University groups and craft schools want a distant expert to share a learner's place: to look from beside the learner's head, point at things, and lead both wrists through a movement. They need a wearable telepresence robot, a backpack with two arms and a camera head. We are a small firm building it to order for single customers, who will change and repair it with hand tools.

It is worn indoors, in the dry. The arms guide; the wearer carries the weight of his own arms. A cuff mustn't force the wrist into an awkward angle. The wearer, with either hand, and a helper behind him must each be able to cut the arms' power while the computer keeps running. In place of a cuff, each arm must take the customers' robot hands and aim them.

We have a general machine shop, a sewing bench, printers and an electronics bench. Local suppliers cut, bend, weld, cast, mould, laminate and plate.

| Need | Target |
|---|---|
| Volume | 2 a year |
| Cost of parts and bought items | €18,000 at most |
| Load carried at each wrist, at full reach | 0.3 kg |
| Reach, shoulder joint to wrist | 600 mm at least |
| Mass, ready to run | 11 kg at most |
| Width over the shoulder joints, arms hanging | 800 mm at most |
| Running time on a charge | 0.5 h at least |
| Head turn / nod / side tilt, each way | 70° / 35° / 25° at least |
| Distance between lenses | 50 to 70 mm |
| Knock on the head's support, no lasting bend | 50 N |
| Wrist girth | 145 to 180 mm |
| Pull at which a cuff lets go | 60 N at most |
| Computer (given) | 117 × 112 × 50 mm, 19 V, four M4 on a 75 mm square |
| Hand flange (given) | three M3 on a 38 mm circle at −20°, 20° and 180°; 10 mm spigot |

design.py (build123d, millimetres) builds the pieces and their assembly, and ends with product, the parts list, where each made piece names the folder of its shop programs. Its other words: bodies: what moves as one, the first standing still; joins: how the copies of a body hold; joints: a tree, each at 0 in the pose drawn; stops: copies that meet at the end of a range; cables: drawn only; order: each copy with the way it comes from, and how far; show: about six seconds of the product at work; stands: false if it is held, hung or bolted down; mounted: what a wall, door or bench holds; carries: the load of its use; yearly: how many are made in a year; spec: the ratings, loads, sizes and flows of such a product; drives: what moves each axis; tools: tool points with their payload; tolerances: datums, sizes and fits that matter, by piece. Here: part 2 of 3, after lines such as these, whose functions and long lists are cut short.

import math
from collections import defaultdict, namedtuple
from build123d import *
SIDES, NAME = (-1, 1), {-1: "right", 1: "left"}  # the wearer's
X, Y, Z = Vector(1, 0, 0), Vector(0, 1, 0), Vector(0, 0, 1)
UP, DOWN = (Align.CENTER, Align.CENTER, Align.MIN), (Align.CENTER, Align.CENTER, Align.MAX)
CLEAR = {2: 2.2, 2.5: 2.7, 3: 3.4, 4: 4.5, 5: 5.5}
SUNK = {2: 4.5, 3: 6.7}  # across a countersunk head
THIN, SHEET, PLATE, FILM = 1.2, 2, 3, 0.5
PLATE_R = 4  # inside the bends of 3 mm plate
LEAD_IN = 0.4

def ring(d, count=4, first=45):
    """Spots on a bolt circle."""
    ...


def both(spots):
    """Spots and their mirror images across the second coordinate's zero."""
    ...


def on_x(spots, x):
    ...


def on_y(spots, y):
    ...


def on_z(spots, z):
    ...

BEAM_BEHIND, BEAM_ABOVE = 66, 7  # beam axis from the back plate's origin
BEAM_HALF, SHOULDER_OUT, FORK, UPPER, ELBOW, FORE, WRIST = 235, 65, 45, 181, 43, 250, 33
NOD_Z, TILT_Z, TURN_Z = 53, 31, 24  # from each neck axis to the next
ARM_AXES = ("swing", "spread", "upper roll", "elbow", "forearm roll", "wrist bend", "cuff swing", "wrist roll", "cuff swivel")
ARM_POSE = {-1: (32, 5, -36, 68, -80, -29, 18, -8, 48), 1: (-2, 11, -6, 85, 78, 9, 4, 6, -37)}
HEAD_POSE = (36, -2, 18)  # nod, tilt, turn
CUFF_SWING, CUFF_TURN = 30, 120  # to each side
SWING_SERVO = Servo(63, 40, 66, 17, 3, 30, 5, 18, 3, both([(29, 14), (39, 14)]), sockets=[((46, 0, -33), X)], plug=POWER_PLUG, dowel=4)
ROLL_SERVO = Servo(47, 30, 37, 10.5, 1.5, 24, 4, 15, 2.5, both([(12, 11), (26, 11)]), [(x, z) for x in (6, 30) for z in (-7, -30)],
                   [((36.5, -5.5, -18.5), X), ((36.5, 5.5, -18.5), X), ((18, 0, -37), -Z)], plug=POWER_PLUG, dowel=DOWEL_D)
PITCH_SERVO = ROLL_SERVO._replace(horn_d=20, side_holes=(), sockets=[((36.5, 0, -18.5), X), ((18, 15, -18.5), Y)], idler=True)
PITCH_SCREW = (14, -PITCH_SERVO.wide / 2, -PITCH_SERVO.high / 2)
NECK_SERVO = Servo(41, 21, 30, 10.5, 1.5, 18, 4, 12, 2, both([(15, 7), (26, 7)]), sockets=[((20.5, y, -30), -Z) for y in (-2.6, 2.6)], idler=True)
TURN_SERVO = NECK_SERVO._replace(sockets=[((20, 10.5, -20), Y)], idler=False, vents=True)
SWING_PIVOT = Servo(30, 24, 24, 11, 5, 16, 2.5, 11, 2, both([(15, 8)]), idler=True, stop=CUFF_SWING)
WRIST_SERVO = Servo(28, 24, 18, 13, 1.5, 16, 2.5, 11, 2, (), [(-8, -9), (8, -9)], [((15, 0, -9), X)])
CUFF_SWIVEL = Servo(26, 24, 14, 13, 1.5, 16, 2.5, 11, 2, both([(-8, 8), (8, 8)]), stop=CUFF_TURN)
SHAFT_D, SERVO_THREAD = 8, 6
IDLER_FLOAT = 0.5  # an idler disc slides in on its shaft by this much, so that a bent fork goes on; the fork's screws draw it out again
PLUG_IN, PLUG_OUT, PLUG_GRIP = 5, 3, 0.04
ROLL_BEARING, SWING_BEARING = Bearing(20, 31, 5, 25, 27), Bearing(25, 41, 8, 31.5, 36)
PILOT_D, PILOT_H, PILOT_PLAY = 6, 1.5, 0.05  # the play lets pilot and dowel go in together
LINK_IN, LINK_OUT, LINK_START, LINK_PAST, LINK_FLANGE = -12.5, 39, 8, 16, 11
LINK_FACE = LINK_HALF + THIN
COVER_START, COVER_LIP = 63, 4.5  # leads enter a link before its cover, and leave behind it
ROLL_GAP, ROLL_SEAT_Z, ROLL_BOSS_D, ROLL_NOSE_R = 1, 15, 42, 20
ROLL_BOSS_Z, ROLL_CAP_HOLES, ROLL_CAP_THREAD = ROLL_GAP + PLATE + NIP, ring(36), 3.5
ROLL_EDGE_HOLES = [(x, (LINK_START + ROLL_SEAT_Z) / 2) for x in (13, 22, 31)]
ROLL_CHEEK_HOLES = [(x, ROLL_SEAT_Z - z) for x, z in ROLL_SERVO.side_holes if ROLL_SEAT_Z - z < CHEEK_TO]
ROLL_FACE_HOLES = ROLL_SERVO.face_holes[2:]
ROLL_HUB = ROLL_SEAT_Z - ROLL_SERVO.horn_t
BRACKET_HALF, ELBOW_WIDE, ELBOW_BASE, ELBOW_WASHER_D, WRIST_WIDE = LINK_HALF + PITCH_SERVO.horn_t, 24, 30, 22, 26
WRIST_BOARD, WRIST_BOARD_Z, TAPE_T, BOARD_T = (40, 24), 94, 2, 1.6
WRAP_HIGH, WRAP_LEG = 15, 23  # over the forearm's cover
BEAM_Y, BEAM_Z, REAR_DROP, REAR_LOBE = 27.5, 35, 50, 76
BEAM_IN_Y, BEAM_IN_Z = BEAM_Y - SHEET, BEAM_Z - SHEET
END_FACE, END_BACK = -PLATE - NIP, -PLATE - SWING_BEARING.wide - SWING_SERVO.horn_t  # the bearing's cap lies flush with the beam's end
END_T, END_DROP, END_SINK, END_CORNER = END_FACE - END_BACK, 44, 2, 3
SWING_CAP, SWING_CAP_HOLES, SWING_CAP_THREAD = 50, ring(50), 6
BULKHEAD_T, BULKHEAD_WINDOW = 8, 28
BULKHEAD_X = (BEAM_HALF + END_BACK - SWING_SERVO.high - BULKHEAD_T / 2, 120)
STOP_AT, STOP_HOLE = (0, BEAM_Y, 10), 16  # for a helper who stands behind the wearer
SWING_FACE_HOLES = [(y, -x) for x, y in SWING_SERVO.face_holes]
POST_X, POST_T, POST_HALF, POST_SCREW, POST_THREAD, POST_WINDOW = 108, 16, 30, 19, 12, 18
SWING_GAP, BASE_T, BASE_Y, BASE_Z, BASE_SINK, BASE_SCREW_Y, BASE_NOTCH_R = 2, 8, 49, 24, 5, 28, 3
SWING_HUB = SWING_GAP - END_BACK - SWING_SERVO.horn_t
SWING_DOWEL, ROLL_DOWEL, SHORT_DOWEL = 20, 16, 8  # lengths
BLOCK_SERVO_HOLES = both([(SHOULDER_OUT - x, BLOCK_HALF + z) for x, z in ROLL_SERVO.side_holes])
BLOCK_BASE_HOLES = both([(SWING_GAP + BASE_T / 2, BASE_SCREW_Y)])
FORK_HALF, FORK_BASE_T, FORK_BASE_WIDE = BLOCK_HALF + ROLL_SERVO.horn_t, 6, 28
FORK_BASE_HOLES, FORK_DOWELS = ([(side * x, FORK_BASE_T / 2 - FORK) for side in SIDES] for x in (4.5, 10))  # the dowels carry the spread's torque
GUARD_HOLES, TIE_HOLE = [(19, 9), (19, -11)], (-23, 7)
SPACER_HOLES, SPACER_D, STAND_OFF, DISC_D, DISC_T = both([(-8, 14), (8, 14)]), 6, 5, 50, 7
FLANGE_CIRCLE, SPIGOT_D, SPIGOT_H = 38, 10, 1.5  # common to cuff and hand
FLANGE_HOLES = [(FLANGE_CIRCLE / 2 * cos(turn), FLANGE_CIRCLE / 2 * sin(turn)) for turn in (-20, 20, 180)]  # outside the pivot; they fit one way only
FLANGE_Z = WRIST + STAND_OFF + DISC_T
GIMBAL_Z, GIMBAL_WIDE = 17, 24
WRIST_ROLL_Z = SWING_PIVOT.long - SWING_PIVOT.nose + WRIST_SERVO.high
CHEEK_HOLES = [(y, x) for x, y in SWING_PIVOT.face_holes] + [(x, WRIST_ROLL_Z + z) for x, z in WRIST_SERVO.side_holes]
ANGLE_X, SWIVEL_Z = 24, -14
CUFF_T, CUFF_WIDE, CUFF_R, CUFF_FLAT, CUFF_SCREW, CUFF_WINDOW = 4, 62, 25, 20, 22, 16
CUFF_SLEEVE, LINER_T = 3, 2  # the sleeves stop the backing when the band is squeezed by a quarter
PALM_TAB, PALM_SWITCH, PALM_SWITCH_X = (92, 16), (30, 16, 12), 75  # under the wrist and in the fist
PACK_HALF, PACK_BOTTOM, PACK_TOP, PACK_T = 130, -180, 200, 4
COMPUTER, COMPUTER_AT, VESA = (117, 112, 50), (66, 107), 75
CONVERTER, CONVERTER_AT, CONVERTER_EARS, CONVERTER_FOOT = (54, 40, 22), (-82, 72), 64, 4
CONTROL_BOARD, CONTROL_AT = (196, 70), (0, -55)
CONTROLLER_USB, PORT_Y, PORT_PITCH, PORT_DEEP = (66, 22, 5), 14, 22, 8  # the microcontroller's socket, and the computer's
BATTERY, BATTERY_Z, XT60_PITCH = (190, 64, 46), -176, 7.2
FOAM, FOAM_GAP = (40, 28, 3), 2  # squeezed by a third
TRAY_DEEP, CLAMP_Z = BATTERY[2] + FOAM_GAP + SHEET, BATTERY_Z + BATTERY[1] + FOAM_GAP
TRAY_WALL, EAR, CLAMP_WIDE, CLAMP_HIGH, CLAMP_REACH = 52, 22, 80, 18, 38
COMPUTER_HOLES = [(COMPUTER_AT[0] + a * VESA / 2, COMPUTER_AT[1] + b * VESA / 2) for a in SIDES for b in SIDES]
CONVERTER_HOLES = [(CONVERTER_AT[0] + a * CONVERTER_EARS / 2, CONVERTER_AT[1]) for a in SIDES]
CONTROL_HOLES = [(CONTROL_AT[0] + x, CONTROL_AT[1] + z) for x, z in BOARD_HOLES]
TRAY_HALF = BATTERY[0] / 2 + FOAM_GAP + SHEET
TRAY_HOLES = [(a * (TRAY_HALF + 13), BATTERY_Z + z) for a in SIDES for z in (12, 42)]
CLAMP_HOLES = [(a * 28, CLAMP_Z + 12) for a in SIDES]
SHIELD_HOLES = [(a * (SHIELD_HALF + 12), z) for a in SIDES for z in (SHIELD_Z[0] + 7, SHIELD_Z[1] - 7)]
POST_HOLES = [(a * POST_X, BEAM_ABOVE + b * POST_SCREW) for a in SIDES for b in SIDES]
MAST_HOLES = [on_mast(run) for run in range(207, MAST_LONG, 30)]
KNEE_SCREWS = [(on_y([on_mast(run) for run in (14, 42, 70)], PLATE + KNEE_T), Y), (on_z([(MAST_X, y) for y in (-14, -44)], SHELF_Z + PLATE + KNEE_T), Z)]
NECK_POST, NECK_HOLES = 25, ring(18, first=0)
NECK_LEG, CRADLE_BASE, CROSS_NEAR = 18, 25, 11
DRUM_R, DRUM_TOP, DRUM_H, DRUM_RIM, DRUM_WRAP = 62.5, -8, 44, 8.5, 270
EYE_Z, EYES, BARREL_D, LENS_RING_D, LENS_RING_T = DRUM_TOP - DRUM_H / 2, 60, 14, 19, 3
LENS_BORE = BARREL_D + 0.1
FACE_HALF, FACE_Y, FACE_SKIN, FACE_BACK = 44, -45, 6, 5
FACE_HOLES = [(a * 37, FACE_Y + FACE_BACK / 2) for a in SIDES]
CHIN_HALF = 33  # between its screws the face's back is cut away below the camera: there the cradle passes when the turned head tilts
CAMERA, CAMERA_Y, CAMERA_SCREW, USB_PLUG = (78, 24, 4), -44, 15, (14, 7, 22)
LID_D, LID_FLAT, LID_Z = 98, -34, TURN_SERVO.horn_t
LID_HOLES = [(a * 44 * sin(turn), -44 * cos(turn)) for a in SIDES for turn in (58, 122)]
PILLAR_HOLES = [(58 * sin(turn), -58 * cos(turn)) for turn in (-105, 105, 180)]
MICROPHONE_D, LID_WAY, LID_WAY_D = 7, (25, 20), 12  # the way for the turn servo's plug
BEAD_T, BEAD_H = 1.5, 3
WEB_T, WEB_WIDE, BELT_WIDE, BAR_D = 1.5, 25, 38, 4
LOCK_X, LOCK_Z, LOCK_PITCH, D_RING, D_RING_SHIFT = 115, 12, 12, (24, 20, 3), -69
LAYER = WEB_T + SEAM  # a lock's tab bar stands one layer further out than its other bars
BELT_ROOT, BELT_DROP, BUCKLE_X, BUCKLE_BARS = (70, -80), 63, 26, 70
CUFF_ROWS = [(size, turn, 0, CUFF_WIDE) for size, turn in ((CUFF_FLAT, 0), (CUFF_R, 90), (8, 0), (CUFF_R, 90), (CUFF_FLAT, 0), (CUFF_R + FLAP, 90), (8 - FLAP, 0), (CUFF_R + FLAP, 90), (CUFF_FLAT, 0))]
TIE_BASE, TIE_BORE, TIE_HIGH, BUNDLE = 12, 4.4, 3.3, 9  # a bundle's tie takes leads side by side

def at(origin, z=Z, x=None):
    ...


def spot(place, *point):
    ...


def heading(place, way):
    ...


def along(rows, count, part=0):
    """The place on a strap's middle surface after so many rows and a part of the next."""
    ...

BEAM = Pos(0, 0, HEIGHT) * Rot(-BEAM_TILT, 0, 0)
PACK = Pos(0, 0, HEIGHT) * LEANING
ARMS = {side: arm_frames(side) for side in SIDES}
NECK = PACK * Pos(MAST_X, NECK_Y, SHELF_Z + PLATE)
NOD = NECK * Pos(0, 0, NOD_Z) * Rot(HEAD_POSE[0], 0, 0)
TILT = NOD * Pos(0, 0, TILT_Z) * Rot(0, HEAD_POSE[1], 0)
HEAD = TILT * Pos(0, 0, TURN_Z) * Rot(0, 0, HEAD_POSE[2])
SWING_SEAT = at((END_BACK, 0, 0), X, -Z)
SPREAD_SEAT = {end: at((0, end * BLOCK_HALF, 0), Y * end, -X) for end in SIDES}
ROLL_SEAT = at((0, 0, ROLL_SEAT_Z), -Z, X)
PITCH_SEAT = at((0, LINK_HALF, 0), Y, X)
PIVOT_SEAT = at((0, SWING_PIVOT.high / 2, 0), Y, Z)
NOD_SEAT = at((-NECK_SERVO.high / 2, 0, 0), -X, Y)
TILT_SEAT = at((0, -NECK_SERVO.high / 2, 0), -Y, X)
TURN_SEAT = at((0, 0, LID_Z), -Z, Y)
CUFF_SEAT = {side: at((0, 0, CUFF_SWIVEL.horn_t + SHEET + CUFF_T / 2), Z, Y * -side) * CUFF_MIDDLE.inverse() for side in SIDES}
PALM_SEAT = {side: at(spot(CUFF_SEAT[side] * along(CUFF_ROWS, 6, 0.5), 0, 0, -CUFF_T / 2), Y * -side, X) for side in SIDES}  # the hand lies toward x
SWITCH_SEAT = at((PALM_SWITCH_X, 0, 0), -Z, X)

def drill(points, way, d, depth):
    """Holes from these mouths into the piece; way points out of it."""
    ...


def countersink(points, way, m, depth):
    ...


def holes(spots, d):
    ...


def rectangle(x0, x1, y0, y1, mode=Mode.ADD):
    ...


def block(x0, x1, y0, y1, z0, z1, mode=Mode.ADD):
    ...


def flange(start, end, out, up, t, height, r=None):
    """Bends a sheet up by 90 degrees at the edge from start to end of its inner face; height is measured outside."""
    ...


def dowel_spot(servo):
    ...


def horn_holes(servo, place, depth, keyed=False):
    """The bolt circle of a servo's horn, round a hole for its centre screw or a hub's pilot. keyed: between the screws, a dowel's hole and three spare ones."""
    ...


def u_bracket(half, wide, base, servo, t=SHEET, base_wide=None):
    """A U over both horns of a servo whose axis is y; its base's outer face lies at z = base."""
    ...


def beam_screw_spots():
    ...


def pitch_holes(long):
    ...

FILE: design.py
def make_elbow_washer():
    with BuildPart() as washer:
        Cylinder(ELBOW_WASHER_D / 2, PLATE, align=UP)
        drill(on_z(ring(ROLL_SERVO.circle), PLATE), Z, CLEAR[2.5], PLATE)
    return washer.part


def make_wrist_bracket():
    with BuildPart() as bracket:
        add(u_bracket(BRACKET_HALF, WRIST_WIDE, WRIST, PITCH_SERVO, PLATE))
        drill(on_z(SPACER_HOLES, WRIST), Z, CLEAR[3], PLATE)
    return bracket.part


def make_wrist_board():
    with BuildPart() as board:
        Box(*WRIST_BOARD, BOARD_T, align=UP)
    return board.part


def make_board_tape():
    with BuildPart() as tape:
        Box(2 * (LINK_FACE - 2 * THIN), WRIST_BOARD[1], TAPE_T, align=UP)
    return tape.part


def make_board_wrap():
    """Black film over the wrist board, stuck to the cover's lips."""
    with BuildPart() as wrap:
        flat, half = LINK_FACE + FILM - 2 * THIN, WRIST_BOARD[1] / 2 + 2
        block(WRAP_HIGH, WRAP_HIGH + FILM, -flat, flat, -half, half)
        for side in SIDES:
            flange((WRAP_HIGH, side * flat, -half), (WRAP_HIGH, side * flat, half), Y * side, -X, FILM, WRAP_LEG, 2 * THIN)
    return wrap.part


# ======== Wrist and gimbal
# The disc also takes a hand in place of the gimbal; the hands are not part of this set.
DISC_PROFILE = [(0, 0), (DISC_D / 2 - LEAD_IN, 0), (DISC_D / 2, LEAD_IN), (DISC_D / 2, DISC_T - LEAD_IN), (DISC_D / 2 - LEAD_IN, DISC_T), ((SPIGOT_D - 0.2) / 2, DISC_T),
                ((SPIGOT_D - 0.2) / 2, DISC_T + SPIGOT_H - LEAD_IN), ((SPIGOT_D - 0.2) / 2 - LEAD_IN, DISC_T + SPIGOT_H), (0, DISC_T + SPIGOT_H)]


def make_wrist_disc():
    with BuildPart() as disc:
        with BuildSketch(Plane.XZ):
            Polygon(*DISC_PROFILE, align=None)
        revolve(axis=Axis.Z)
        drill(on_z(SPACER_HOLES + FLANGE_HOLES, DISC_T), Z, 3, DISC_T)
    return disc.part


def make_gimbal_fork():
    with BuildPart() as fork:
        add(u_bracket(SWING_PIVOT.high / 2 + SWING_PIVOT.horn_t, GIMBAL_WIDE, -GIMBAL_Z, SWING_PIVOT))
        with BuildSketch(Plane.XY.offset(-GIMBAL_Z)):  # ears
            Circle(FLANGE_CIRCLE / 2 + 4)
            Rectangle(DISC_D, GIMBAL_WIDE - 2, mode=Mode.INTERSECT)
        extrude(amount=SHEET)
        drill(on_z(FLANGE_HOLES, -GIMBAL_Z), -Z, CLEAR[3], SHEET)
        drill([(0, 0, -GIMBAL_Z)], -Z, SPIGOT_D, SHEET)
    return fork.part


def make_gimbal_cheek():
    with BuildPart() as cheek:
        with BuildSketch() as face:
            rectangle(-GIMBAL_WIDE / 2, GIMBAL_WIDE / 2, 11.5, WRIST_ROLL_Z - 1)
            fillet(face.vertices(), 2)
            holes(CHEEK_HOLES, CLEAR[2])
        extrude(amount=SHEET)
    return cheek.part


def swivel_holes():
    return [(y, SWIVEL_Z + x) for x, y in CUFF_SWIVEL.face_holes]


def make_gimbal_angle():
    with BuildPart() as angle:
        low, edge, half = WRIST_SERVO.horn_t, PLATE + PLATE_R - ANGLE_X, GIMBAL_WIDE / 2
        with BuildSketch(Plane.XY.offset(low)) as top:
            rectangle(edge, half, -half, half)
            fillet(top.vertices().group_by(Axis.X)[-1], 3)
        extrude(amount=PLATE)
        flange((edge, -half, low), (edge, half, low), -X, -Z, PLATE, low + PLATE - SWIVEL_Z + CUFF_SWIVEL.nose, PLATE_R)
        horn_holes(WRIST_SERVO, Pos(0, 0, low + PLATE), PLATE)
        drill(on_x(swivel_holes(), -ANGLE_X), -X, CLEAR[2], PLATE)
    return angle.part


def make_cuff_plate():
    with BuildPart() as plate:
        with BuildSketch():
            RectangleRounded(CUFF_WIDE, 28, 5)
            holes([(a * CUFF_SCREW, 0) for a in SIDES], CLEAR[3])
        extrude(amount=SHEET)
        horn_holes(CUFF_SWIVEL, Pos(0, 0, SHEET), SHEET)
    return plate.part


def backing_outline():
    with BuildSketch(mode=Mode.PRIVATE) as outline:
        RectangleRounded(CUFF_WIDE - 4, CUFF_FLAT - 2, 5)
    return outline.sketch


def make_cuff_backing():
    with BuildPart() as backing:
        with BuildSketch():
            add(backing_outline())
            holes([(a * CUFF_SCREW, 0) for a in SIDES], 3)
        extrude(amount=PLATE)
    return backing.part


def make_cuff_liner():
    with BuildPart() as liner:
        extrude(backing_outline(), amount=LINER_T)
    return liner.part


# ======== Neck and head
CROSS_HOLES = [([spot(place, *hole, PLATE) for hole in NECK_SERVO.face_holes], Vector(heading(place, Z))) for place in (NOD_SEAT, Pos(0, 0, TILT_Z) * TILT_SEAT)]


def make_neck_cradle():
    """A U on the posts, over both horns of the nod servo."""
    with BuildPart() as cradle:
        add(u_bracket(NECK_SERVO.high / 2 + NECK_SERVO.horn_t, NECK_LEG, NECK_POST - NOD_Z, NECK_SERVO, base_wide=CRADLE_BASE))
        drill(on_z(NECK_HOLES, NECK_POST - NOD_Z), -Z, CLEAR[3], SHEET)
    return cradle.part


def make_neck_cross():
    """It lies between nod and tilt servo, and holds each by one face of its tail"""
    with BuildPart() as cross:
        edge, tail, low = PLATE_R - NECK_SERVO.high / 2, NECK_SERVO.long - NECK_SERVO.nose, (TILT_Z - PLATE) / 2
        high = low + PLATE + NECK_SERVO.wide / 2
        with BuildSketch(Plane.XY.offset(low)):
            Polygon((edge, CROSS_NEAR), (CROSS_NEAR, edge), (tail, edge), (tail, CROSS_NEAR), (CROSS_NEAR, tail), (edge, tail), align=None)
        extrude(amount=PLATE)
        flange((edge, CROSS_NEAR, low), (edge, tail, low), -X, -Z, PLATE, high, PLATE_R)
        flange((CROSS_NEAR, edge, low + PLATE), (tail, edge, low + PLATE), -Y, Z, PLATE, high, PLATE_R)
        for points, way in CROSS_HOLES:
            countersink(points, way, 2, PLATE)
    return cross.part


def make_neck_yoke():
    with BuildPart() as yoke:
        add(u_bracket(NECK_SERVO.high / 2 + NECK_SERVO.horn_t, NECK_LEG, TURN_Z, NECK_SERVO))
        horn_holes(TURN_SERVO, Pos(0, 0, TURN_Z), SHEET)
    return yoke.part


def turn_holes():
    return [(y, x) for x, y in TURN_SERVO.face_holes]

def make_lid():
    with BuildPart() as lid:
        with BuildSketch():
            Circle(LID_D / 2)
            rectangle(-LID_D, LID_D, -LID_D, LID_FLAT, Mode.SUBTRACT)
            holes([(0, 0)], TURN_SERVO.horn_d + 1)
            holes(turn_holes(), CLEAR[2])
            holes([LID_WAY], LID_WAY_D)
            holes(LID_HOLES, CLEAR[2.5])
        extrude(amount=SHEET)
    return lid.part


def make_drum_ring(top):
    with BuildPart() as rim:
        with BuildSketch():
            Circle(DRUM_R)
            Circle(DRUM_R - DRUM_RIM, mode=Mode.SUBTRACT)
            rectangle(-FACE_HALF + 2, FACE_HALF - 2, FACE_Y, FACE_Y + FACE_BACK)
            rectangle(-DRUM_R, DRUM_R, -2 * DRUM_R, FACE_Y, Mode.SUBTRACT)
            if top:
                for x, y in LID_HOLES:
                    with Locations(Pos(x, y) * Rot(0, 0, math.degrees(math.atan2(y, x))) * Pos(6, 0)):
                        SlotCenterToCenter(12, 9)
                holes(LID_HOLES, CLEAR[2.5])
            gap = USB_PLUG[0] / 2 + 1 if top else CHIN_HALF
            rectangle(-gap, gap, FACE_Y, 0, Mode.SUBTRACT)
            holes(PILLAR_HOLES, CLEAR[2.5])
            holes(FACE_HOLES, 2.4)
        extrude(amount=SHEET)
    return rim.part


def make_head_wall():
    with BuildPart() as wall:
        with BuildSketch(Plane.XZ.rotated((0, 0, 90 - DRUM_WRAP / 2))):
            rectangle(DRUM_R, DRUM_R + FILM, DRUM_TOP - DRUM_H, DRUM_TOP)
        revolve(axis=Axis.Z, revolution_arc=DRUM_WRAP)
        for side in SIDES:
            drill([(side * (DRUM_R + 1), 0, EYE_Z)], X * side, MICROPHONE_D, 3)
    return wall.part


def make_rim_bead():
    with BuildPart() as bead:
        with BuildSketch(Plane.XZ.rotated((0, 0, 90 - DRUM_WRAP / 2))):
            rectangle(DRUM_R + FILM, DRUM_R + FILM + BEAD_T, DRUM_TOP - BEAD_H, DRUM_TOP)
        revolve(axis=Axis.Z, revolution_arc=DRUM_WRAP)
    return bead.part


def make_face():
    with BuildPart() as face:
        low, front, back = DRUM_TOP - DRUM_H, FACE_Y - FACE_SKIN, FACE_Y + FACE_BACK
        with BuildSketch(Plane.XY.offset(low)):
            Polygon((-FACE_HALF, FACE_Y), (-FACE_HALF, front + 3), (3 - FACE_HALF, front), (FACE_HALF - 3, front), (FACE_HALF, front + 3), (FACE_HALF, FACE_Y), align=None)
        extrude(amount=DRUM_H)
        block(2 - FACE_HALF, FACE_HALF - 2, FACE_Y, back, low + SHEET, DRUM_TOP - SHEET)
        block(-CAMERA[0] / 2 - 0.3, CAMERA[0] / 2 + 0.3, CAMERA_Y, back, EYE_Z - CAMERA[1] / 2 - 0.3, EYE_Z + CAMERA[1] / 2 + 0.3, Mode.SUBTRACT)
        with BuildSketch(Plane.YZ):
            Polygon((front + 2, low), (back, low), (back, EYE_Z - CAMERA[1] / 2), (FACE_Y, EYE_Z - CAMERA[1] / 2), (FACE_Y, low + 7), align=None)
        extrude(amount=CHIN_HALF, both=True, mode=Mode.SUBTRACT)
        block(-USB_PLUG[0] / 2 - 0.5, USB_PLUG[0] / 2 + 0.5, FACE_Y - 1, back, EYE_Z, DRUM_TOP, Mode.SUBTRACT)
        drill([(a * EYES / 2, front, EYE_Z) for a in SIDES], -Y, BARREL_D + 0.4, FACE_SKIN + FACE_BACK)
        drill([(a * CAMERA_SCREW, CAMERA_Y, EYE_Z) for a in SIDES], Y, 1.7, 6)
        drill(on_z(FACE_HOLES, DRUM_TOP - SHEET), Z, 1.7, 6)
        drill(on_z(FACE_HOLES, low + SHEET), -Z, 1.7, 6)
    return face.part


def make_lens_ring():
    with BuildPart() as bezel:
        Cylinder(LENS_RING_D / 2, LENS_RING_T, align=UP)
        chamfer(bezel.edges().sort_by(Axis.Z)[-1], LEAD_IN)
        drill([(0, 0, LENS_RING_T)], Z, LENS_BORE, LENS_RING_T)
    return bezel.part


# ======== Bought parts
def socket_place(point, way):
    """A socket's long side lies along the servo's axis, or along its length where it faces that way."""
    return at(point, way, X if abs(way.Z) else Z)


def plug_outline(plug, grip=0):
    """One corner is cut off, as a key."""
    a, b = plug.long / 2, (plug.thick + grip) / 2
    Polygon((-a, -b), (a, -b), (a, b - 1.2), (a - 1.2, b), (-a, b), align=None)


def case_threads(servo):
    faces = [(servo.m, (x, y, z), way, SERVO_THREAD) for x, y in servo.face_holes for z, way in ((0, Z), (-servo.high, -Z))]
    sides = [(servo.m, (x, side * servo.wide / 2, z), Y * side, SERVO_THREAD) for x, z in servo.side_holes for side in SIDES]
    return faces + sides + [(3, PITCH_SCREW, -Y, 9)] * (servo == PITCH_SERVO)


def horn_faces(servo):
    return [(servo.horn_t, Z)] + [(-servo.high - servo.horn_t, -Z)] * servo.idler


def disc_t(servo, way):
    return servo.horn_t - 0.2 - IDLER_FLOAT * (way.Z < 0)


def horn_threads(servo):
    return [(servo.m, (x, y, z), way, disc_t(servo, way)) for x, y in ring(servo.circle) for z, way in horn_faces(servo)]


def stop_sector(servo, half_angle, r, thick):
    with Locations(Pos(0, 0, -servo.high / 2) * Rot(0, 0, -half_angle)):
        return Cylinder(r, thick, arc_size=2 * half_angle, align=(Align.NONE, Align.NONE, Align.NONE), mode=Mode.PRIVATE)


def make_case(servo):
    """Inside lie motor, spur gears, encoder and driver, or a pivot's bearing and friction washer."""
    with BuildPart() as case:
        with BuildSketch() as outline:
            rectangle(-servo.nose, servo.long - servo.nose, -servo.wide / 2, servo.wide / 2)
            chamfer(outline.vertices().group_by(Axis.X)[0], servo.corner)
            chamfer(outline.vertices().group_by(Axis.X)[-1], 1.5)
        extrude(amount=-servo.high)
        chamfer(case.edges().group_by(Axis.Z)[0] + case.edges().group_by(Axis.Z)[-1], 0.6)
        for share in (0.28, 0.72):  # seams between the three shells
            with BuildSketch(Plane.XY.offset(-share * servo.high)):
                add(outline.sketch)
                offset(outline.sketch, -0.3, mode=Mode.SUBTRACT)
            extrude(amount=0.2, both=True, mode=Mode.SUBTRACT)
        drill([(0, 0, 0)], Z, SHAFT_D + 0.1, servo.high if servo.idler else servo.high / 2)
        drill([(0, 0, 2 - servo.high / 2)], Z, SHAFT_D + 3.1, 2.1)
        if servo.stop:
            add(stop_sector(servo, servo.stop + 20, 9.1, 4.2), mode=Mode.SUBTRACT)
        for m, point, way, depth in case_threads(servo):
            drill([point], way, m, depth)
        for point, way in servo.sockets:
            with BuildSketch(Plane(socket_place(point, way))):
                plug_outline(servo.plug)
            extrude(amount=-PLUG_IN, mode=Mode.SUBTRACT)
        if servo.vents:
            with Locations(at((servo.long - servo.nose - 9, -servo.wide / 2, 5 - servo.high), -Y, X)):
                with GridLocations(2.4, 0, 5, 1):
                    Box(1.2, 5, 1, align=DOWN, mode=Mode.SUBTRACT)
            with BuildSketch(Plane.XY.offset(-servo.high)):  # the heads of the screws that close the case
                with Locations(*both([(3.5 - servo.nose, 7), (7, 7)])):
                    Circle(2.2)
                    Circle(1.7, mode=Mode.SUBTRACT)
                    Rectangle(2.2, 0.5)
                    Rectangle(0.5, 2.2)
            extrude(amount=0.8, mode=Mode.SUBTRACT)
    return case.part


def make_output(servo):
    """The output shaft with its horn, and its idler disc if it has one; each has a sunk centre screw."""
    with BuildPart() as output:
        drop = servo.high + 0.2 + IDLER_FLOAT if servo.idler else servo.high / 2 - 0.05
        with Locations((0, 0, 0.2)):
            Cylinder(SHAFT_D / 2, drop + 0.2, align=DOWN)
        with Locations((0, 0, 1.95 - servo.high / 2)):
            Cylinder(SHAFT_D / 2 + 1.5, 2, align=DOWN)
        if servo.stop:
            add(stop_sector(servo, 20, 9, 4).moved(Pos(0, 0, 0.1)))
        for z, way in horn_faces(servo):
            with Locations(at((0, 0, z), way)):
                Cylinder(servo.horn_d / 2, disc_t(servo, way), align=DOWN)
            chamfer(output.edges().filter_by_position(Axis.Z, z - 0.01, z + 0.01), IDLER_FLOAT)
            drill([(0, 0, z)], way, PILOT_D, PILOT_H + 1.5)
            with Locations(at((0, 0, z - way.Z * (PILOT_H + 0.3)), way)):
                Cone(2.6, 1.8, 1.2, align=DOWN)
                Cylinder(0.9, 1, align=DOWN, mode=Mode.SUBTRACT)
        for m, point, way, depth in horn_threads(servo):
            drill([point], way, m, depth)
        if servo.dowel:
            drill(on_z([dowel_spot(servo)], servo.horn_t), Z, servo.dowel, disc_t(servo, Z))
    return output.part


def make_plug(kind):
    with BuildPart() as plug:
        with BuildSketch(Plane.XY.offset(-PLUG_IN)):
            plug_outline(kind, PLUG_GRIP)
        extrude(amount=PLUG_IN + PLUG_OUT)
    return plug.part


def make_dowel(d, long):
    with BuildPart() as dowel:
        Cylinder(d / 2, long, align=UP)
        chamfer(dowel.edges().filter_by(GeomType.CIRCLE), d / 10)
    return dowel.part


def make_tube(outside, bore, long):
    with BuildPart() as tube:
        Cylinder(outside / 2, long, align=UP)
        drill([(0, 0, long)], Z, bore, long)
    return tube.part


def make_inner_ring(bearing):
    return make_tube(bearing.split, bearing.bore, bearing.wide)


def make_outer_ring(bearing):
    return make_tube(bearing.outside, bearing.split + 0.5, bearing.wide)


def make_hexagon(flats, m, long):
    """A nut, or a stand-off that is tapped through."""
    with BuildPart() as hexagon:
        with BuildSketch():
            RegularPolygon(flats / 2, 6, major_radius=False)
            Circle(m / 2, mode=Mode.SUBTRACT)
        extrude(amount=long)
    return hexagon.part


def make_lock_nut():
    with BuildPart() as nut:
        add(make_hexagon(8, 5, 4.7))
        with Locations((0, 0, 4.7)):
            Cone(3.75, 3.2, 1.5, align=UP)
        drill([(0, 0, 6.2)], Z, 5, 6.2)
    return nut.part


HEADS = {("ISO7380", 2.5): (4.7, 1.4, 1.5), ("ISO7380", 3): (5.7, 1.65, 2), ("ISO7380", 4): (7.6, 2.2, 2.5), ("ISO7380", 5): (9.5, 2.75, 3),
         ("ISO4762", 2.5): (4.5, 2.5, 2), ("ISO4762", 3): (5.5, 3, 2.5), ("ISO7045", 2): (4, 1.6, 0), ("TAPPING", 2.2): (4.2, 1.8, 0)}  # across, high, key


def make_screw(standard, d, long):
    across, high, key = HEADS[standard, d]
    with BuildPart() as screw:
        Cylinder(across / 2, high, align=UP)
        fillet(screw.edges().sort_by(Axis.Z)[-1], high * (0.1 if standard == "ISO4762" else 0.7))
        Cylinder(d / 2, long, align=DOWN)
        with BuildSketch(Plane.XY.offset(high)):
            if key:
                RegularPolygon(key / 2, 6, major_radius=False)
            else:
                Rectangle(d, 0.5)
                Rectangle(0.5, d)
        extrude(amount=-0.6 * high, mode=Mode.SUBTRACT)
    return screw.part


def make_sunk_screw(m, long):
    with BuildPart() as screw:
        Cone(m / 2, SUNK[m] / 2, (SUNK[m] - m) / 2, align=DOWN)
        Cylinder(m / 2, long, align=DOWN)
        with BuildSketch():
            RegularPolygon(m / 3, 6, major_radius=False)
        extrude(amount=-m / 2, mode=Mode.SUBTRACT)
    return screw.part


def make_camera():
    """Lenses toward +z, the USB socket in its upper edge."""
    with BuildPart() as camera:
        Box(*CAMERA, align=DOWN)
        reach = CAMERA_Y - FACE_Y + FACE_SKIN + 1.5
        with Locations(*[(a * EYES / 2, 0) for a in SIDES]):
            Cylinder(BARREL_D / 2, reach, align=UP)
        with Locations(*[(a * EYES / 2, 0, reach + 7) for a in SIDES]):
            Sphere(8.5, mode=Mode.SUBTRACT)
        drill([(a * CAMERA_SCREW, 0, 0) for a in SIDES], Z, 2.4, CAMERA[2])
        block(-6, 6, CAMERA[1] / 2 - 5, CAMERA[1] / 2, -3, -1, Mode.SUBTRACT)
    return camera.part


def make_usb_plug():
    with BuildPart() as plug:
        with BuildSketch():
            RectangleRounded(*USB_PLUG[:2], 1.5)
        extrude(amount=USB_PLUG[2])
        with Locations((0, 0, USB_PLUG[2])):
            Cone(3.2, 2.2, 7, align=UP)
        Box(12, 2 + PLUG_GRIP, 5, align=DOWN)
    return plug.part


def make_microphone():
    with BuildPart() as microphone:
        with Locations((0, 0, FILM)):
            Cylinder(MICROPHONE_D / 2, 6 + FILM, align=DOWN)
        with Locations((0, 0, -0.3)):
            Cylinder(MICROPHONE_D / 2 + 1.5, 1.5, align=DOWN)
        drill([(0, 0, FILM)], Z, 2, 1)
    return microphone.part


def make_computer():
    """Four M4 threads to VESA 75 underneath; sockets in the top and bottom edges, vents in the sides."""
    with BuildPart() as computer:
        wide, high, deep = COMPUTER
        with BuildSketch():
            RectangleRounded(wide, high, 10)
        extrude(amount=deep)
        fillet(computer.edges().group_by(Axis.Z)[-1], 2)
        for side in SIDES:
            with Locations(at((side * wide / 2, 0, deep / 2), X * side, Y)):
                with GridLocations(6, 0, 13, 1):
                    Box(2.5, 30, 2, align=DOWN, mode=Mode.SUBTRACT)
            with Locations(at((0, side * high / 2, PORT_Y), Y * side, X)):
                with GridLocations(PORT_PITCH, 0, 3, 1):
                    Box(13, 6, PORT_DEEP, align=DOWN, mode=Mode.SUBTRACT)
        drill(on_z(both([(-VESA / 2, VESA / 2), (VESA / 2, VESA / 2)]), 0), -Z, 4, 8)
    return computer.part


def make_converter():
    with BuildPart() as converter:
        Box(*CONVERTER, align=UP)
        with Locations((0, 0, CONVERTER[2])):
            with GridLocations(5, 0, 10, 1):
                Box(2.5, CONVERTER[1], 5, align=DOWN, mode=Mode.SUBTRACT)
        with BuildSketch():
            SlotCenterToCenter(CONVERTER_EARS, 12)
            holes([(a * CONVERTER_EARS / 2, 0) for a in SIDES], CLEAR[4])
        extrude(amount=CONVERTER_FOOT)
    return converter.part


def make_battery():
    with BuildPart() as battery:
        Box(*BATTERY, align=UP)
        fillet(battery.edges(), 3)
    return battery.part


def make_stop_button():
    with BuildPart() as button:
        with BuildSketch(Plane.XZ):
            Polygon((0, -30), (7.5, -30), (7.5, -12), (STOP_HOLE / 2, -12), (STOP_HOLE / 2, 0), (11, 0), (11, 5), (6, 5), (6, 10), (15, 12), (15, 17), (10, 20), (0, 21), align=None)
        revolve(axis=Axis.Z)
    return button.part


def make_palm_switch():
    """Its key lies under the little and ring fingers."""
    with BuildPart() as switch:
        long, wide, high = PALM_SWITCH
        with BuildSketch():
            RectangleRounded(long, wide, 4)
        extrude(amount=high - 3)
        with BuildSketch(Plane.XY.offset(high - 3)):
            SlotOverall(long - 6, wide - 4)
        extrude(amount=3)
        fillet(switch.edges().group_by(Axis.Z)[-1], 1.5)
    return switch.part


def make_cable_tie(spread=0):
    """A mount with its tie, which is drawn as wide as the thickest cable needs"""
    with BuildPart() as tie:
        Box(TIE_BASE, TIE_BASE, 1, align=UP)
        with BuildSketch(Plane.YZ):
            with Locations((0, TIE_HIGH)):
                for d, mode in ((TIE_BORE + 1.6, Mode.ADD), (TIE_BORE, Mode.SUBTRACT)):
                    SlotCenterToCenter(spread, d, mode=mode) if spread else Circle(d / 2, mode=mode)
        extrude(amount=1.25, both=True)
    return tie.part


def make_buckle():
    """Both halves, snapped together"""
    with BuildPart() as buckle:
        long, wide, end = BUCKLE_BARS + BAR_D + 2, BELT_WIDE + 8, BUCKLE_BARS / 2
        Box(long, wide, 9)
        fillet(buckle.edges(), 2)
        for side, bar in ((-1, end), (1, end - LOCK_PITCH)):
            block(side * (bar - 5.5), side * long, -BELT_WIDE / 2 - 0.75, BELT_WIDE / 2 + 0.75, -5, 5, Mode.SUBTRACT)
            with Locations((4, side * (wide / 2 + 9), 4.5)):  # finger notches over the prongs
                Cylinder(16, 4, mode=Mode.SUBTRACT)
            block(-14, 15, side * 4, side * (wide / 2 - 7), -2.7, 2.7, Mode.SUBTRACT)  # room between prong and guide bar
            block(-2, 10, side * 5, side * wide, -2.7, -2, Mode.SUBTRACT)
        with Locations(*[at(point, Y) for point in ((-end, 0, 0), (end - LOCK_PITCH, 0, 0), (end, 0, LAYER))]):
            Cylinder(BAR_D / 2, BELT_WIDE + 2)
        block(-15.5, -14.5, -wide, wide, 3.5, 5, Mode.SUBTRACT)
    return buckle.part


def make_ladder_lock():
    with BuildPart() as lock:
        with BuildSketch(Plane.XY.offset(LAYER / 2)):
            with Locations((LOCK_PITCH, 0)):
                RectangleRounded(2 * (LOCK_PITCH + BAR_D), WEB_WIDE + 8, 3)
            rectangle(-BAR_D, 2 * LOCK_PITCH + BAR_D, -WEB_WIDE / 2 - 0.75, WEB_WIDE / 2 + 0.75, Mode.SUBTRACT)
        extrude(amount=BAR_D / 2 + 1.5, both=True)
        with Locations(*[at(point, Y) for point in ((0, 0, LAYER), (LOCK_PITCH, 0, 0), (2 * LOCK_PITCH, 0, 0))]):
            Cylinder(BAR_D / 2, WEB_WIDE + 3)
    return lock.part


def make_keeper():
    """An elastic loop round two layers of webbing"""
    with BuildPart() as keeper:
        Box(10, WEB_WIDE + 2, WEB_T + LAYER + 2)
        Box(10, WEB_WIDE, WEB_T + LAYER, mode=Mode.SUBTRACT)
    return keeper.part


def make_d_ring():
    with BuildPart() as d_ring:
        with BuildSketch():
            RectangleRounded(*D_RING[:2], 8)
            RectangleRounded(D_RING[0] - 8, D_RING[1] - 8, 4, mode=Mode.SUBTRACT)
        extrude(amount=D_RING[2])
        fillet(d_ring.edges().group_by(Axis.Z)[-1], 1.2)
    return d_ring.part


# ======== Layout: every copy's place and body, in the order of assembly
# Screws into metal get medium thread locker; the mast's have lock nuts.
PLACES, BODIES, JOINS, JOINTS, DRIVES, STOPS = defaultdict(list), defaultdict(list), [], [], [], []


def copy(piece, body, place):
    PLACES[piece].append(place)
    BODIES[body].append(name := f"{piece}-{len(PLACES[piece])}")
    return name


def step(names, frame, way, travel):
    return {"put": names, "from": heading(frame, way), "travel": travel}


def put(piece, body, place, way=Z, travel=60):
    return step([copy(piece, body, place)], place, way, travel)


def several(piece, body, frame, points, way, travel=25):
    """Screws, washers or spacers on these points, whose z is way."""
    return step([copy(piece, body, frame * at(point, way)) for point in points], frame, way, travel)


def group(name, steps, frame, way, travel):
    return [{"group": name, "steps": steps}, step(["@" + name], frame, way, travel)]


def last(piece):
    return f"{piece}-{len(PLACES[piece])}"


def unit(kind, case_body, case_place, output_body, output_place, frame, way, travel=80):
    return step([copy(kind + " case", case_body, case_place), copy(kind + " output", output_body, output_place)], frame, way, travel)


def plugs(kind, servo, body, place, which):
    steps = []
    for k in which:
        steps.append(put(servo.plug.name, body, place * socket_place(*servo.sockets[k]), Z, 7))
        JOINS.append([last(servo.plug.name), last(kind + " case"), "press"])
    return steps


def horn_screws(piece, servo, body, place, thick):
    """Screws through a fork of this thickness into the horn, and into the idler if there is one."""
    return [several(piece, body, place, on_z(ring(servo.circle), z + way.Z * thick), way, 10) for z, way in horn_faces(servo)]


def dowels(piece, body, places, tight_in):
    steps = [put(piece, body, place, Z, 20) for place in places]
    JOINS.extend([*each["put"], tight_in, "press"] for each in steps)
    return steps


def horn_dowel(servo, body, place, tight_in):
    """It is driven in last, and stands out far enough to be pulled."""
    return dowels("Dowel 2.5x8", body, [place * Pos(*dowel_spot(servo), servo.horn_t - PLATE)], tight_in)


def hub(kind, servo, body, place, long, dowel_long):
    steps = [{"put": [copy(kind + " hub", body, place)]}]
    steps += dowels(f"Dowel {servo.dowel}x{dowel_long}", body, [place * Pos(*dowel_spot(servo), (long - dowel_long) / 2)], last(kind + " hub"))
    return group(last(kind + " hub").lower(), steps, place, -Z, 20)


def bearing(kind, outer_body, inner_body, place):
    return step([copy(kind + " outer", outer_body, place), copy(kind + " inner", inner_body, place)], place, -Z, 20)


def hinge(name, on, frame, axis, reach=None, now=0, **more):
    joint = {"name": name, "type": "hinge", "on": on, "moves": name, "at": tuple(frame.position), "axis": heading(frame, axis), **more}
    JOINTS.append({**joint, "range": [end - now for end in reach]} if reach else joint)


def drive(joint, kind, rated, peak, speed):
    """The controller keeps each joint in its range, and the arms clear of wearer, harness and head."""
    DRIVES.append({"joint": joint, "by": [last(kind + " case"), last(kind + " output")], "rated": rated, "peak": peak, "speed": speed, "brake": False})


def lay_pack():
    def rear(spots, y):
        return on_y(spots, y), Y

    def front(spots):
        return on_y(spots, -PACK_T), -Y

    def lying(centre, y):
        return PACK * at((centre[0], y, centre[1]), Y, X)

    def padded(piece, places):
        steps = [{"put": [copy(piece, "frame", PACK)]}]
        for place in places:
            steps.append(put("Battery pad", "frame", PACK * place, Z, 10))
            JOINS.append([last("Battery pad"), last(piece), "glue"])
        return group(piece.lower(), steps, PACK, Y, 60)

    return [
        {"put": [copy("Back plate", "frame", PACK)]},
        put("Mast", "frame", PACK, Y),
        several("Screw M5x14", "frame", PACK, *front(MAST_HOLES)),
        several("Lock nut", "frame", PACK, *rear(MAST_HOLES, PLATE)),
        put("Knee doubler", "frame", PACK, Y),
        *[several("Bright screw M3x8", "frame", PACK, points, way) for points, way in KNEE_SCREWS],
        put("Converter", "frame", lying(CONVERTER_AT, 0)),
        several("Screw M4x8", "frame", PACK, *rear(CONVERTER_HOLES, CONVERTER_FOOT)),
        several("Spacer", "frame", PACK, *rear(CONTROL_HOLES, 0)),
        put("Control board", "frame", lying(CONTROL_AT, STAND_OFF)),
        several("Screw M3x10", "frame", PACK, *rear(CONTROL_HOLES, STAND_OFF + BOARD_T)),
        several("Sleeve", "frame", PACK, *rear(COMPUTER_HOLES, 0)),
        put("Computer", "frame", lying(COMPUTER_AT, STAND_OFF)),
        several("Screw M4x16", "frame", PACK, *front(COMPUTER_HOLES)),
        put("Battery", "frame", lying((0, BATTERY_Z + BATTERY[1] / 2), 0)),
        *padded("Battery tray", [at((a * BATTERY[0] / 4, TRAY_DEEP - SHEET, BATTERY_Z + TRAY_WALL / 2), -Y, X) for a in SIDES]
                + [at((a * (TRAY_HALF - SHEET), BATTERY[2] / 2, BATTERY_Z + TRAY_WALL / 2), X * -a, Z) for a in SIDES]),
        several("Screw M4x6", "frame", PACK, *rear(TRAY_HOLES, SHEET)),
        *padded("Battery clamp", [at((0, CLAMP_REACH - FOAM[1] / 2 - 2, CLAMP_Z), -Z, X)]),
        several("Screw M4x6", "frame", PACK, *rear(CLAMP_HOLES, SHEET)),
        put("Board shield", "frame", PACK, Y),
        several("Screw M4x6", "frame", PACK, *rear(SHIELD_HOLES, SHEET)),
    ]


def lay_beam():
    steps = [{"put": [copy("Beam angle", "frame", BEAM)]},
             step([copy("Beam post", "frame", PACK * Pos(side * POST_X, 0, BEAM_ABOVE)) for side in SIDES], BEAM, -Y, 30),
             several("Screw M5x12", "frame", BEAM, [(a * POST_X, -BEAM_IN_Y, b * POST_SCREW) for a in SIDES for b in SIDES], Y)]
    for side in SIDES:
        a, swing = ARMS[side], NAME[side] + " swing"
        outer, inner = (a.end * Pos(x - BEAM_HALF, 0, 0) for x in BULKHEAD_X)
        steps += group(swing + " drive", [
            {"put": [copy("End block", "frame", a.end)]},
            bearing("Swing bearing", "frame", swing, a.end * at((-PLATE, 0, 0), -X)),
            put("Swing cap", "frame", a.end * at((-PLATE, 0, 0), X, Y), Z, 20),
            several("Sunk screw M3x8", "frame", a.end, on_x(SWING_CAP_HOLES, 0), X),
            unit("Swing servo", "frame", a.end * SWING_SEAT, swing, a.block * SWING_SEAT, a.end, -X),
            *hub("Swing", SWING_SERVO, swing, a.block * at((SWING_GAP, 0, 0), -X, -Z), SWING_HUB, SWING_DOWEL),  # it centres the servo, whose screws follow
            several("Cap screw M3x16", "frame", a.end, on_x(SWING_FACE_HOLES, END_FACE - END_SINK), X),
            put("Bulkhead", "frame", outer, -X),
            several("Screw M3x12", "frame", outer, on_x(SWING_FACE_HOLES[:2], -BULKHEAD_T / 2), -X),
            *plugs("Swing servo", SWING_SERVO, "frame", a.end * SWING_SEAT, (0,))], BEAM, Y, 70)
        steps.append(step([copy("Bulkhead", "frame", inner)], BEAM, Y, 70))
        hinge(swing, "frame", a.block, X * -side, (-45, 120), ARM_POSE[side][0])
        drive(swing, "Swing servo", 7.5, 15, 120)  # a level arm asks 3.6 N m, and 5.4 with the payload: 4.7 A and 19 W, which the beam carries off
    button = BEAM * at(STOP_AT, Y)
    steps += [several("Screw M3x8", "frame", BEAM, on_y(beam_screw_spots(), -BEAM_Y), -Y),
              *group("beam back", [{"put": [copy("Beam back", "frame", BEAM)]}, put("Stop button", "frame", button),
                                   put("Button nut", "frame", button * Pos(0, 0, -SHEET - 4), -Z, 30)], BEAM, Y, 60),
              several("Screw M3x8", "frame", BEAM, on_y(beam_screw_spots(), BEAM_Y), Y)]
    return [*group("beam", steps, PACK, Y, 100), several("Screw M5x12", "frame", PACK, on_y(POST_HOLES, -PACK_T), -Y)]


def lay_link(kind, long, root_body, root, body, frame, next_body, next_frame, carrier, carrier_t, sockets):
    """A link on the bench, with the piece that its roll servo drives against; carrier is that piece's steps."""
    pitch = frame * Pos(0, 0, long) * PITCH_SEAT
    steps = [{"put": [copy("Roll head", body, frame)]},
             bearing("Roll bearing", body, root_body, frame * Pos(0, 0, ROLL_HUB - ROLL_BEARING.wide)),
             put("Roll cap", body, frame * Pos(0, 0, ROLL_GAP), -Z, 20),
             several("Sunk screw M2x6", body, frame, on_z(ROLL_CAP_HOLES, ROLL_GAP), -Z),
             unit("Roll servo", body, frame * ROLL_SEAT, root_body, root * ROLL_SEAT, frame, Z),
             *hub("Roll", ROLL_SERVO, root_body, root, ROLL_HUB, ROLL_DOWEL),
             several("Screw M2.5x12", body, frame, on_z(ROLL_FACE_HOLES, LINK_START), -Z),
             *carrier,
             several("Cap screw M2.5x20", root_body, root, on_z(ring(ROLL_SERVO.circle), -carrier_t), -Z),
             *plugs("Roll servo", ROLL_SERVO, body, frame * ROLL_SEAT, sockets)]
    for side, half in ((1, " horn channel"), (-1, " idler channel")):
        steps += [put(kind + half, body, frame, Y * side, 30),
                  several("Screw M2.5x6", body, frame, on_y(ROLL_EDGE_HOLES, side * LINK_FACE), Y * side),
                  several("Screw M2.5x10", body, frame, on_y(ROLL_CHEEK_HOLES, side * LINK_FACE), Y * side)]
    servo = [unit("Pitch servo", body, pitch, next_body, next_frame * PITCH_SEAT, frame, -X), *plugs("Pitch servo", PITCH_SERVO, body, pitch, (0, 1)),
             several("Bright screw M3x8", body, pitch, [PITCH_SCREW], -Y)]
    steps += group(next_body + " servo", servo, frame, -X, 60)
    steps += [several("Screw M2.5x6", body, frame, on_y(pitch_holes(long), side * LINK_FACE), Y * side) for side in SIDES]
    for place in (Pos(LINK_OUT, 0, COVER_START), Pos(LINK_IN, 0, COVER_START) * Rot(0, 0, 180)):
        steps.append(put(kind + " cover", body, frame * place, X, 20))
        JOINS.extend([last(kind + " cover"), last(kind + half), "glue"] for half in (" horn channel", " idler channel"))  # by tape that peels off
    return steps

def lay_arm(side):
    a, now = ARMS[side], ARM_POSE[side]
    swing, spread, upper, elbow, fore, wrist, gimbal, angle, cuff = (f"{NAME[side]} {axis}" for axis in ARM_AXES)
    axis = a.block * Pos(SHOULDER_OUT, 0, 0)

    # Shoulder block
    steps = [put("Block base", swing, a.block, X),
             several("Cap screw M3x20", swing, a.block, on_x(ring(SWING_SERVO.circle), SWING_GAP + BASE_T - BASE_SINK), X)]
    for face in SIDES:
        outside = face * (ROLL_SERVO.wide / 2 + PLATE)
        steps += [step([copy("Block plate", swing, a.block * Pos(0, 0, outside - PLATE * (face > 0)))], a.block, Z * face, 30),
                  several("Screw M2.5x8", swing, a.block, on_z(BLOCK_BASE_HOLES, outside), Z * face)]
        for end in SIDES if face < 0 else ():
            servo = unit("Roll servo", swing, axis * SPREAD_SEAT[end], spread, a.fork * SPREAD_SEAT[end], a.block, X)
            steps += group(f"{spread} servo {end}", [servo, *plugs("Roll servo", ROLL_SERVO, swing, axis * SPREAD_SEAT[end], (0, 1))], a.block, X, 80)
        steps.append(several("Screw M2.5x8", swing, a.block, on_z(BLOCK_SERVO_HOLES, outside), Z * face))
    hinge(spread, swing, a.fork, -Y, (-20, 90), now[1])
    drive(spread, "Roll servo", 6, 15, 150)  # the sum of both servos on this axis, of which the drive names one

    # Fork and upper arm
    for end in SIDES:
        outside = end * (FORK_HALF + PLATE)
        steps += [step([copy("Fork plate", spread, a.fork * at((0, outside + PLATE * (end < 0), 0), -Y, X))], a.fork, Y * end, 20),
                  *horn_screws("Screw M2.5x6", ROLL_SERVO, spread, a.fork * SPREAD_SEAT[end], PLATE),
                  *horn_dowel(ROLL_SERVO, spread, a.fork * SPREAD_SEAT[end], last("Fork plate")),
                  several("Screw M2.5x3", spread, a.fork, on_y([TIE_HOLE], outside), Y * end)]
    steps.append(put("Fork guard", spread, a.fork, X))
    steps += group(upper + " link", lay_link("Upper", UPPER, spread, a.upper_root, upper, a.upper, elbow, a.elbow,
                                             [put("Fork base", spread, a.fork, Z, 20)], FORK_BASE_T, (2,)), a.fork, -Z, 40)
    for end in SIDES:
        places = [a.fork * at(point, Y * end) for point in on_y(FORK_DOWELS, end * (FORK_HALF + PLATE - SHORT_DOWEL))]
        steps += [*dowels("Dowel 2.5x8", spread, places, f"Fork plate-{len(PLACES['Fork plate']) - (end < 0)}"),
                  several("Screw M2.5x6", spread, a.fork, on_y(GUARD_HOLES, end * (FORK_HALF + PLATE)), Y * end),
                  several("Screw M2.5x8", spread, a.fork, on_y(FORK_BASE_HOLES, end * (FORK_HALF + PLATE)), Y * end)]
    hinge(upper, spread, a.upper, Z, (-90, 90), now[2])
    drive(upper, "Roll servo", 3, 7.6, 180)
    hinge(elbow, upper, a.elbow, -Y, (0, 135), now[3])
    drive(elbow, "Pitch servo", 3, 7.6, 180)

    # Forearm
    carrier = [put("Elbow bracket", elbow, a.elbow, -Z, 20), put("Elbow washer", elbow, a.elbow * Pos(0, 0, ELBOW - 2 * PLATE), -Z, 20)]
    link = lay_link("Forearm", FORE, elbow, a.fore_root, fore, a.fore, wrist, a.wrist, carrier, 2 * PLATE, (0, 2))
    on_cover = a.fore * at((LINK_OUT + FILM, 0, WRIST_BOARD_Z), X, Y)
    link += [put("Board tape", fore, on_cover), put("Wrist board", fore, on_cover * Pos(0, 0, TAPE_T)), put("Board wrap", fore, a.fore * Pos(LINK_OUT + FILM, 0, WRIST_BOARD_Z), X)]
    JOINS.extend([last(stuck), f"Forearm cover-{len(PLACES['Forearm cover']) - 1}", "glue"] for stuck in ("Board tape", "Board wrap"))
    JOINS.append([last("Wrist board"), last("Board tape"), "glue"])
    steps += group(fore + " link", link, a.elbow, Z, 60) + horn_screws("Screw M2.5x6", PITCH_SERVO, elbow, a.elbow * PITCH_SEAT, PLATE)
    steps += horn_dowel(PITCH_SERVO, elbow, a.elbow * PITCH_SEAT, last("Elbow bracket"))
    hinge(fore, elbow, a.fore, Z, (-110, 110), now[4])
    drive(fore, "Roll servo", 3, 7.6, 240)
    hinge(wrist, fore, a.wrist, -Y, (-35, 105), now[5])  # backward the bracket comes to the link's end
    drive(wrist, "Pitch servo", 3, 7.6, 240)

    # Wrist
    steps += group(wrist + " bracket", [{"put": [copy("Wrist bracket", wrist, a.wrist)]},
                                        several("Spacer", wrist, a.wrist, on_z(SPACER_HOLES, WRIST), Z),
                                        put("Wrist disc", wrist, a.wrist * Pos(0, 0, WRIST + STAND_OFF)),
                                        several("Screw M3x14", wrist, a.wrist, on_z(SPACER_HOLES, WRIST - PLATE), -Z)], a.wrist, Z, 50)
    steps += horn_screws("Screw M2.5x6", PITCH_SERVO, wrist, a.wrist * PITCH_SEAT, PLATE) + horn_dowel(PITCH_SERVO, wrist, a.wrist * PITCH_SEAT, last("Wrist bracket"))

    # Gimbal
    roll = a.gimbal * Pos(0, 0, WRIST_ROLL_Z)
    steps += [put("Gimbal fork", wrist, a.pivot), several("Screw M3x8", wrist, a.wrist, on_z(FLANGE_HOLES, FLANGE_Z + SHEET), Z),
              unit("Swing pivot", gimbal, a.gimbal * PIVOT_SEAT, wrist, a.pivot * PIVOT_SEAT, a.pivot, Z, 40),
              *horn_screws("Pan screw M2x4", SWING_PIVOT, wrist, a.pivot * PIVOT_SEAT, SHEET),
              unit("Wrist servo", gimbal, roll, angle, a.angle, roll, Z, 30), *plugs("Wrist servo", WRIST_SERVO, gimbal, roll, (0,))]
    for end in SIDES:
        outside = end * (SWING_PIVOT.high / 2 + SHEET)
        steps += [step([copy("Gimbal cheek", gimbal, a.gimbal * at((0, outside + SHEET * (end < 0), 0), -Y, X))], a.gimbal, Z, 40),
                  several("Pan screw M2x6", gimbal, a.gimbal, on_y(CHEEK_HOLES, outside), Y * end)]
    pivot = [last("Swing pivot case"), last("Swing pivot output")]
    hinge(gimbal, wrist, a.gimbal, -Y, (-CUFF_SWING, CUFF_SWING), now[6], holds_by=pivot)
    STOPS.extend({"joint": gimbal, "at": end * CUFF_SWING - now[6], "between": pivot} for end in SIDES)
    hinge(angle, gimbal, a.angle, Z, (-120, 120), now[7])
    drive(angle, "Wrist servo", 0.5, 1.1, 240)

    # Cuff
    plate_z, backing_z, ends = CUFF_SWIVEL.horn_t, CUFF_SWIVEL.horn_t + SHEET + CUFF_SLEEVE, [(k * CUFF_SCREW, 0) for k in SIDES]
    band, tab = a.cuff * CUFF_SEAT[side], a.cuff * PALM_SEAT[side]
    sewn = [{"put": [copy("Cuff", cuff, band)]},
            put("Hook patch", cuff, band * along(CUFF_ROWS, 8, 0.5) * Pos(0, 0, CUFF_T / 2), Y, 50),
            put("Palm tab", cuff, tab, Z, 10),
            put("Palm switch", cuff, tab * SWITCH_SEAT, Z, 10)]
    JOINS.extend([[last("Hook patch"), last("Cuff"), "sew"], [last("Palm tab"), last("Cuff"), "sew"], [last("Palm switch"), last("Palm tab"), "glue"]])
    steps += group(cuff + " band", [{"put": unit("Cuff swivel", angle, a.swivel, cuff, a.cuff, a.cuff, Z)["put"]},
                                    put("Cuff plate", cuff, a.cuff * Pos(0, 0, plate_z)),
                                    *horn_screws("Pan screw M2x4", CUFF_SWIVEL, cuff, a.cuff, SHEET),
                                    *group(cuff + " cloth", sewn, a.cuff, Z, 20),
                                    several("Cuff sleeve", cuff, a.cuff, on_z(ends, plate_z + SHEET), Z, 10),
                                    step([copy("Cuff backing", cuff, a.cuff * Pos(0, 0, backing_z))], a.cuff, Z, 10),
                                    several("Screw M3x8", cuff, a.cuff, on_z(ends, plate_z), -Z),
                                    put("Cuff liner", cuff, a.cuff * Pos(0, 0, backing_z + PLATE), X, 70),
                                    put("Gimbal angle", angle, a.angle, X, 30),
                                    several("Pan screw M2x8", angle, a.angle, on_x(swivel_holes(), PLATE - ANGLE_X), X)], a.angle, Z, 60)
    steps += horn_screws("Pan screw M2x5", WRIST_SERVO, angle, a.angle, PLATE)
    JOINS.append([last("Cuff liner"), last("Cuff backing"), "glue"])
    swivel = [last("Cuff swivel case"), last("Cuff swivel output")]
    hinge(cuff, angle, a.cuff, Z, (-CUFF_TURN, CUFF_TURN), now[8], holds_by=swivel)
    STOPS.extend({"joint": cuff, "at": end * CUFF_TURN - now[8], "between": swivel} for end in SIDES)
    return steps


def lay_head():
    nod_horn, tilt_case, yoke_top = NECK * Pos(0, 0, NOD_Z) * NOD_SEAT, NOD * Pos(0, 0, TILT_Z) * TILT_SEAT, TILT * Pos(0, 0, TURN_Z)
    low, cross = DRUM_TOP - DRUM_H, [{"put": [copy("Neck cross", "nod", NOD)]}]
    for (joint, on, frame, axis, reach, now), case, horn_body, horn, (points, way) in zip(
            (("nod", "frame", NOD, X, 40, HEAD_POSE[0]), ("tilt", "nod", TILT, Y, 30, HEAD_POSE[1])),
            (NOD * NOD_SEAT, tilt_case), ("frame", "tilt"), (nod_horn, TILT * TILT_SEAT), CROSS_HOLES):
        cross += [unit("Neck servo", "nod", case, horn_body, horn, case, -Z, 40),
                  several("Sunk screw M2x8", "nod", NOD, points, way),
                  *plugs("Neck servo", NECK_SERVO, "nod", case, (0, 1))]
        hinge(joint, on, frame, axis, (-reach, reach), now)
        drive(joint, "Neck servo", 0.6, 1.4, 300)  # a knock turns it back through its spur gears
    steps = [{"put": [copy("Neck cradle", "frame", NECK * Pos(0, 0, NOD_Z) * Rot(0, 0, 90))]},
             step([copy("Neck post", "frame", NECK * Pos(*hole)) for hole in NECK_HOLES], NECK, -Z, 20),
             several("Screw M3x8", "frame", NECK, on_z(NECK_HOLES, NECK_POST + SHEET), Z),
             *group("cross", cross, NECK, Z, 40),
             *horn_screws("Pan screw M2x5", NECK_SERVO, "frame", nod_horn, SHEET)]

    steps += group("lid", [{"put": [copy("Lid", "turn", HEAD * Pos(0, 0, LID_Z - SHEET))]},
                           unit("Turn servo", "turn", HEAD * TURN_SEAT, "tilt", yoke_top * TURN_SEAT, HEAD, Z, 20),
                           several("Pan screw M2x6", "turn", HEAD, on_z(turn_holes(), LID_Z - SHEET), -Z),
                           *plugs("Turn servo", TURN_SERVO, "turn", HEAD * TURN_SEAT, (0,)),
                           put("Neck yoke", "tilt", TILT, -Z, 20),
                           *horn_screws("Pan screw M2x5", TURN_SERVO, "tilt", yoke_top * TURN_SEAT, SHEET)], TILT, Z, 50)
    steps += horn_screws("Pan screw M2x5", NECK_SERVO, "tilt", TILT * TILT_SEAT, SHEET)
    hinge("turn", "tilt", HEAD, Z, (-80, 80), HEAD_POSE[2])
    drive("turn", "Turn servo", 0.6, 1.4, 300)

    camera = HEAD * at((0, CAMERA_Y, EYE_Z), -Y, X)
    face = [{"put": [copy("Face", "turn", HEAD)]},
            put("Camera", "turn", camera, -Z, 20),
            several("Tapping screw 9.5", "turn", camera, [(a * CAMERA_SCREW, 0, -CAMERA[2]) for a in SIDES], -Z),
            several("Lens ring", "turn", HEAD, [(a * EYES / 2, FACE_Y - FACE_SKIN, EYE_Z) for a in SIDES], -Y)]
    drum = [{"put": [copy("Bottom ring", "turn", HEAD * Pos(0, 0, low))]},
            several("Pillar", "turn", HEAD, on_z(PILLAR_HOLES, low + SHEET), Z),
            several("Screw M2.5x8", "turn", HEAD, on_z(PILLAR_HOLES, low), -Z),
            *group("face", face, HEAD, -Y, 30),
            several("Tapping screw 6.5", "turn", HEAD, on_z(FACE_HOLES, low), -Z),
            put("Top ring", "turn", HEAD * Pos(0, 0, DRUM_TOP - SHEET)),
            several("Screw M2.5x8", "turn", HEAD, on_z(PILLAR_HOLES, DRUM_TOP), Z),
            several("Tapping screw 6.5", "turn", HEAD, on_z(FACE_HOLES, DRUM_TOP), Z),
            several("Lid post", "turn", HEAD, on_z(LID_HOLES, DRUM_TOP), Z),
            several("Screw M2.5x6", "turn", HEAD, on_z(LID_HOLES, DRUM_TOP - SHEET), -Z),
            put("Head wall", "turn", HEAD, Z, 60),
            put("Rim bead", "turn", HEAD, Z, 20),
            *[put("Microphone", "turn", HEAD * at((side * DRUM_R, 0, EYE_Z), X * side), -Z, 30) for side in SIDES]]
    steps += [*group("drum", drum, HEAD, -Z, 140),
              several("Screw M2.5x6", "turn", HEAD, on_z(LID_HOLES, LID_Z), Z),
              put("USB plug", "turn", HEAD * Pos(0, CAMERA_Y + CAMERA[2] / 2, EYE_Z + CAMERA[1] / 2))]
    JOINS.extend([["Head wall-1", "Top ring-1", "glue"], ["Head wall-1", "Bottom ring-1", "glue"], ["Rim bead-1", "Head wall-1", "glue"], ["USB plug-1", "Camera-1", "press"],
                  *[[f"Lens ring-{k}", "Face-1", "glue"] for k in (1, 2)], *[[f"Microphone-{k}", "Head wall-1", "glue"] for k in (1, 2)]])
    return [*group("head", steps, NECK, Z, 60), several("Bright screw M3x8", "frame", NECK, on_z(NECK_HOLES, -PLATE), -Z)]
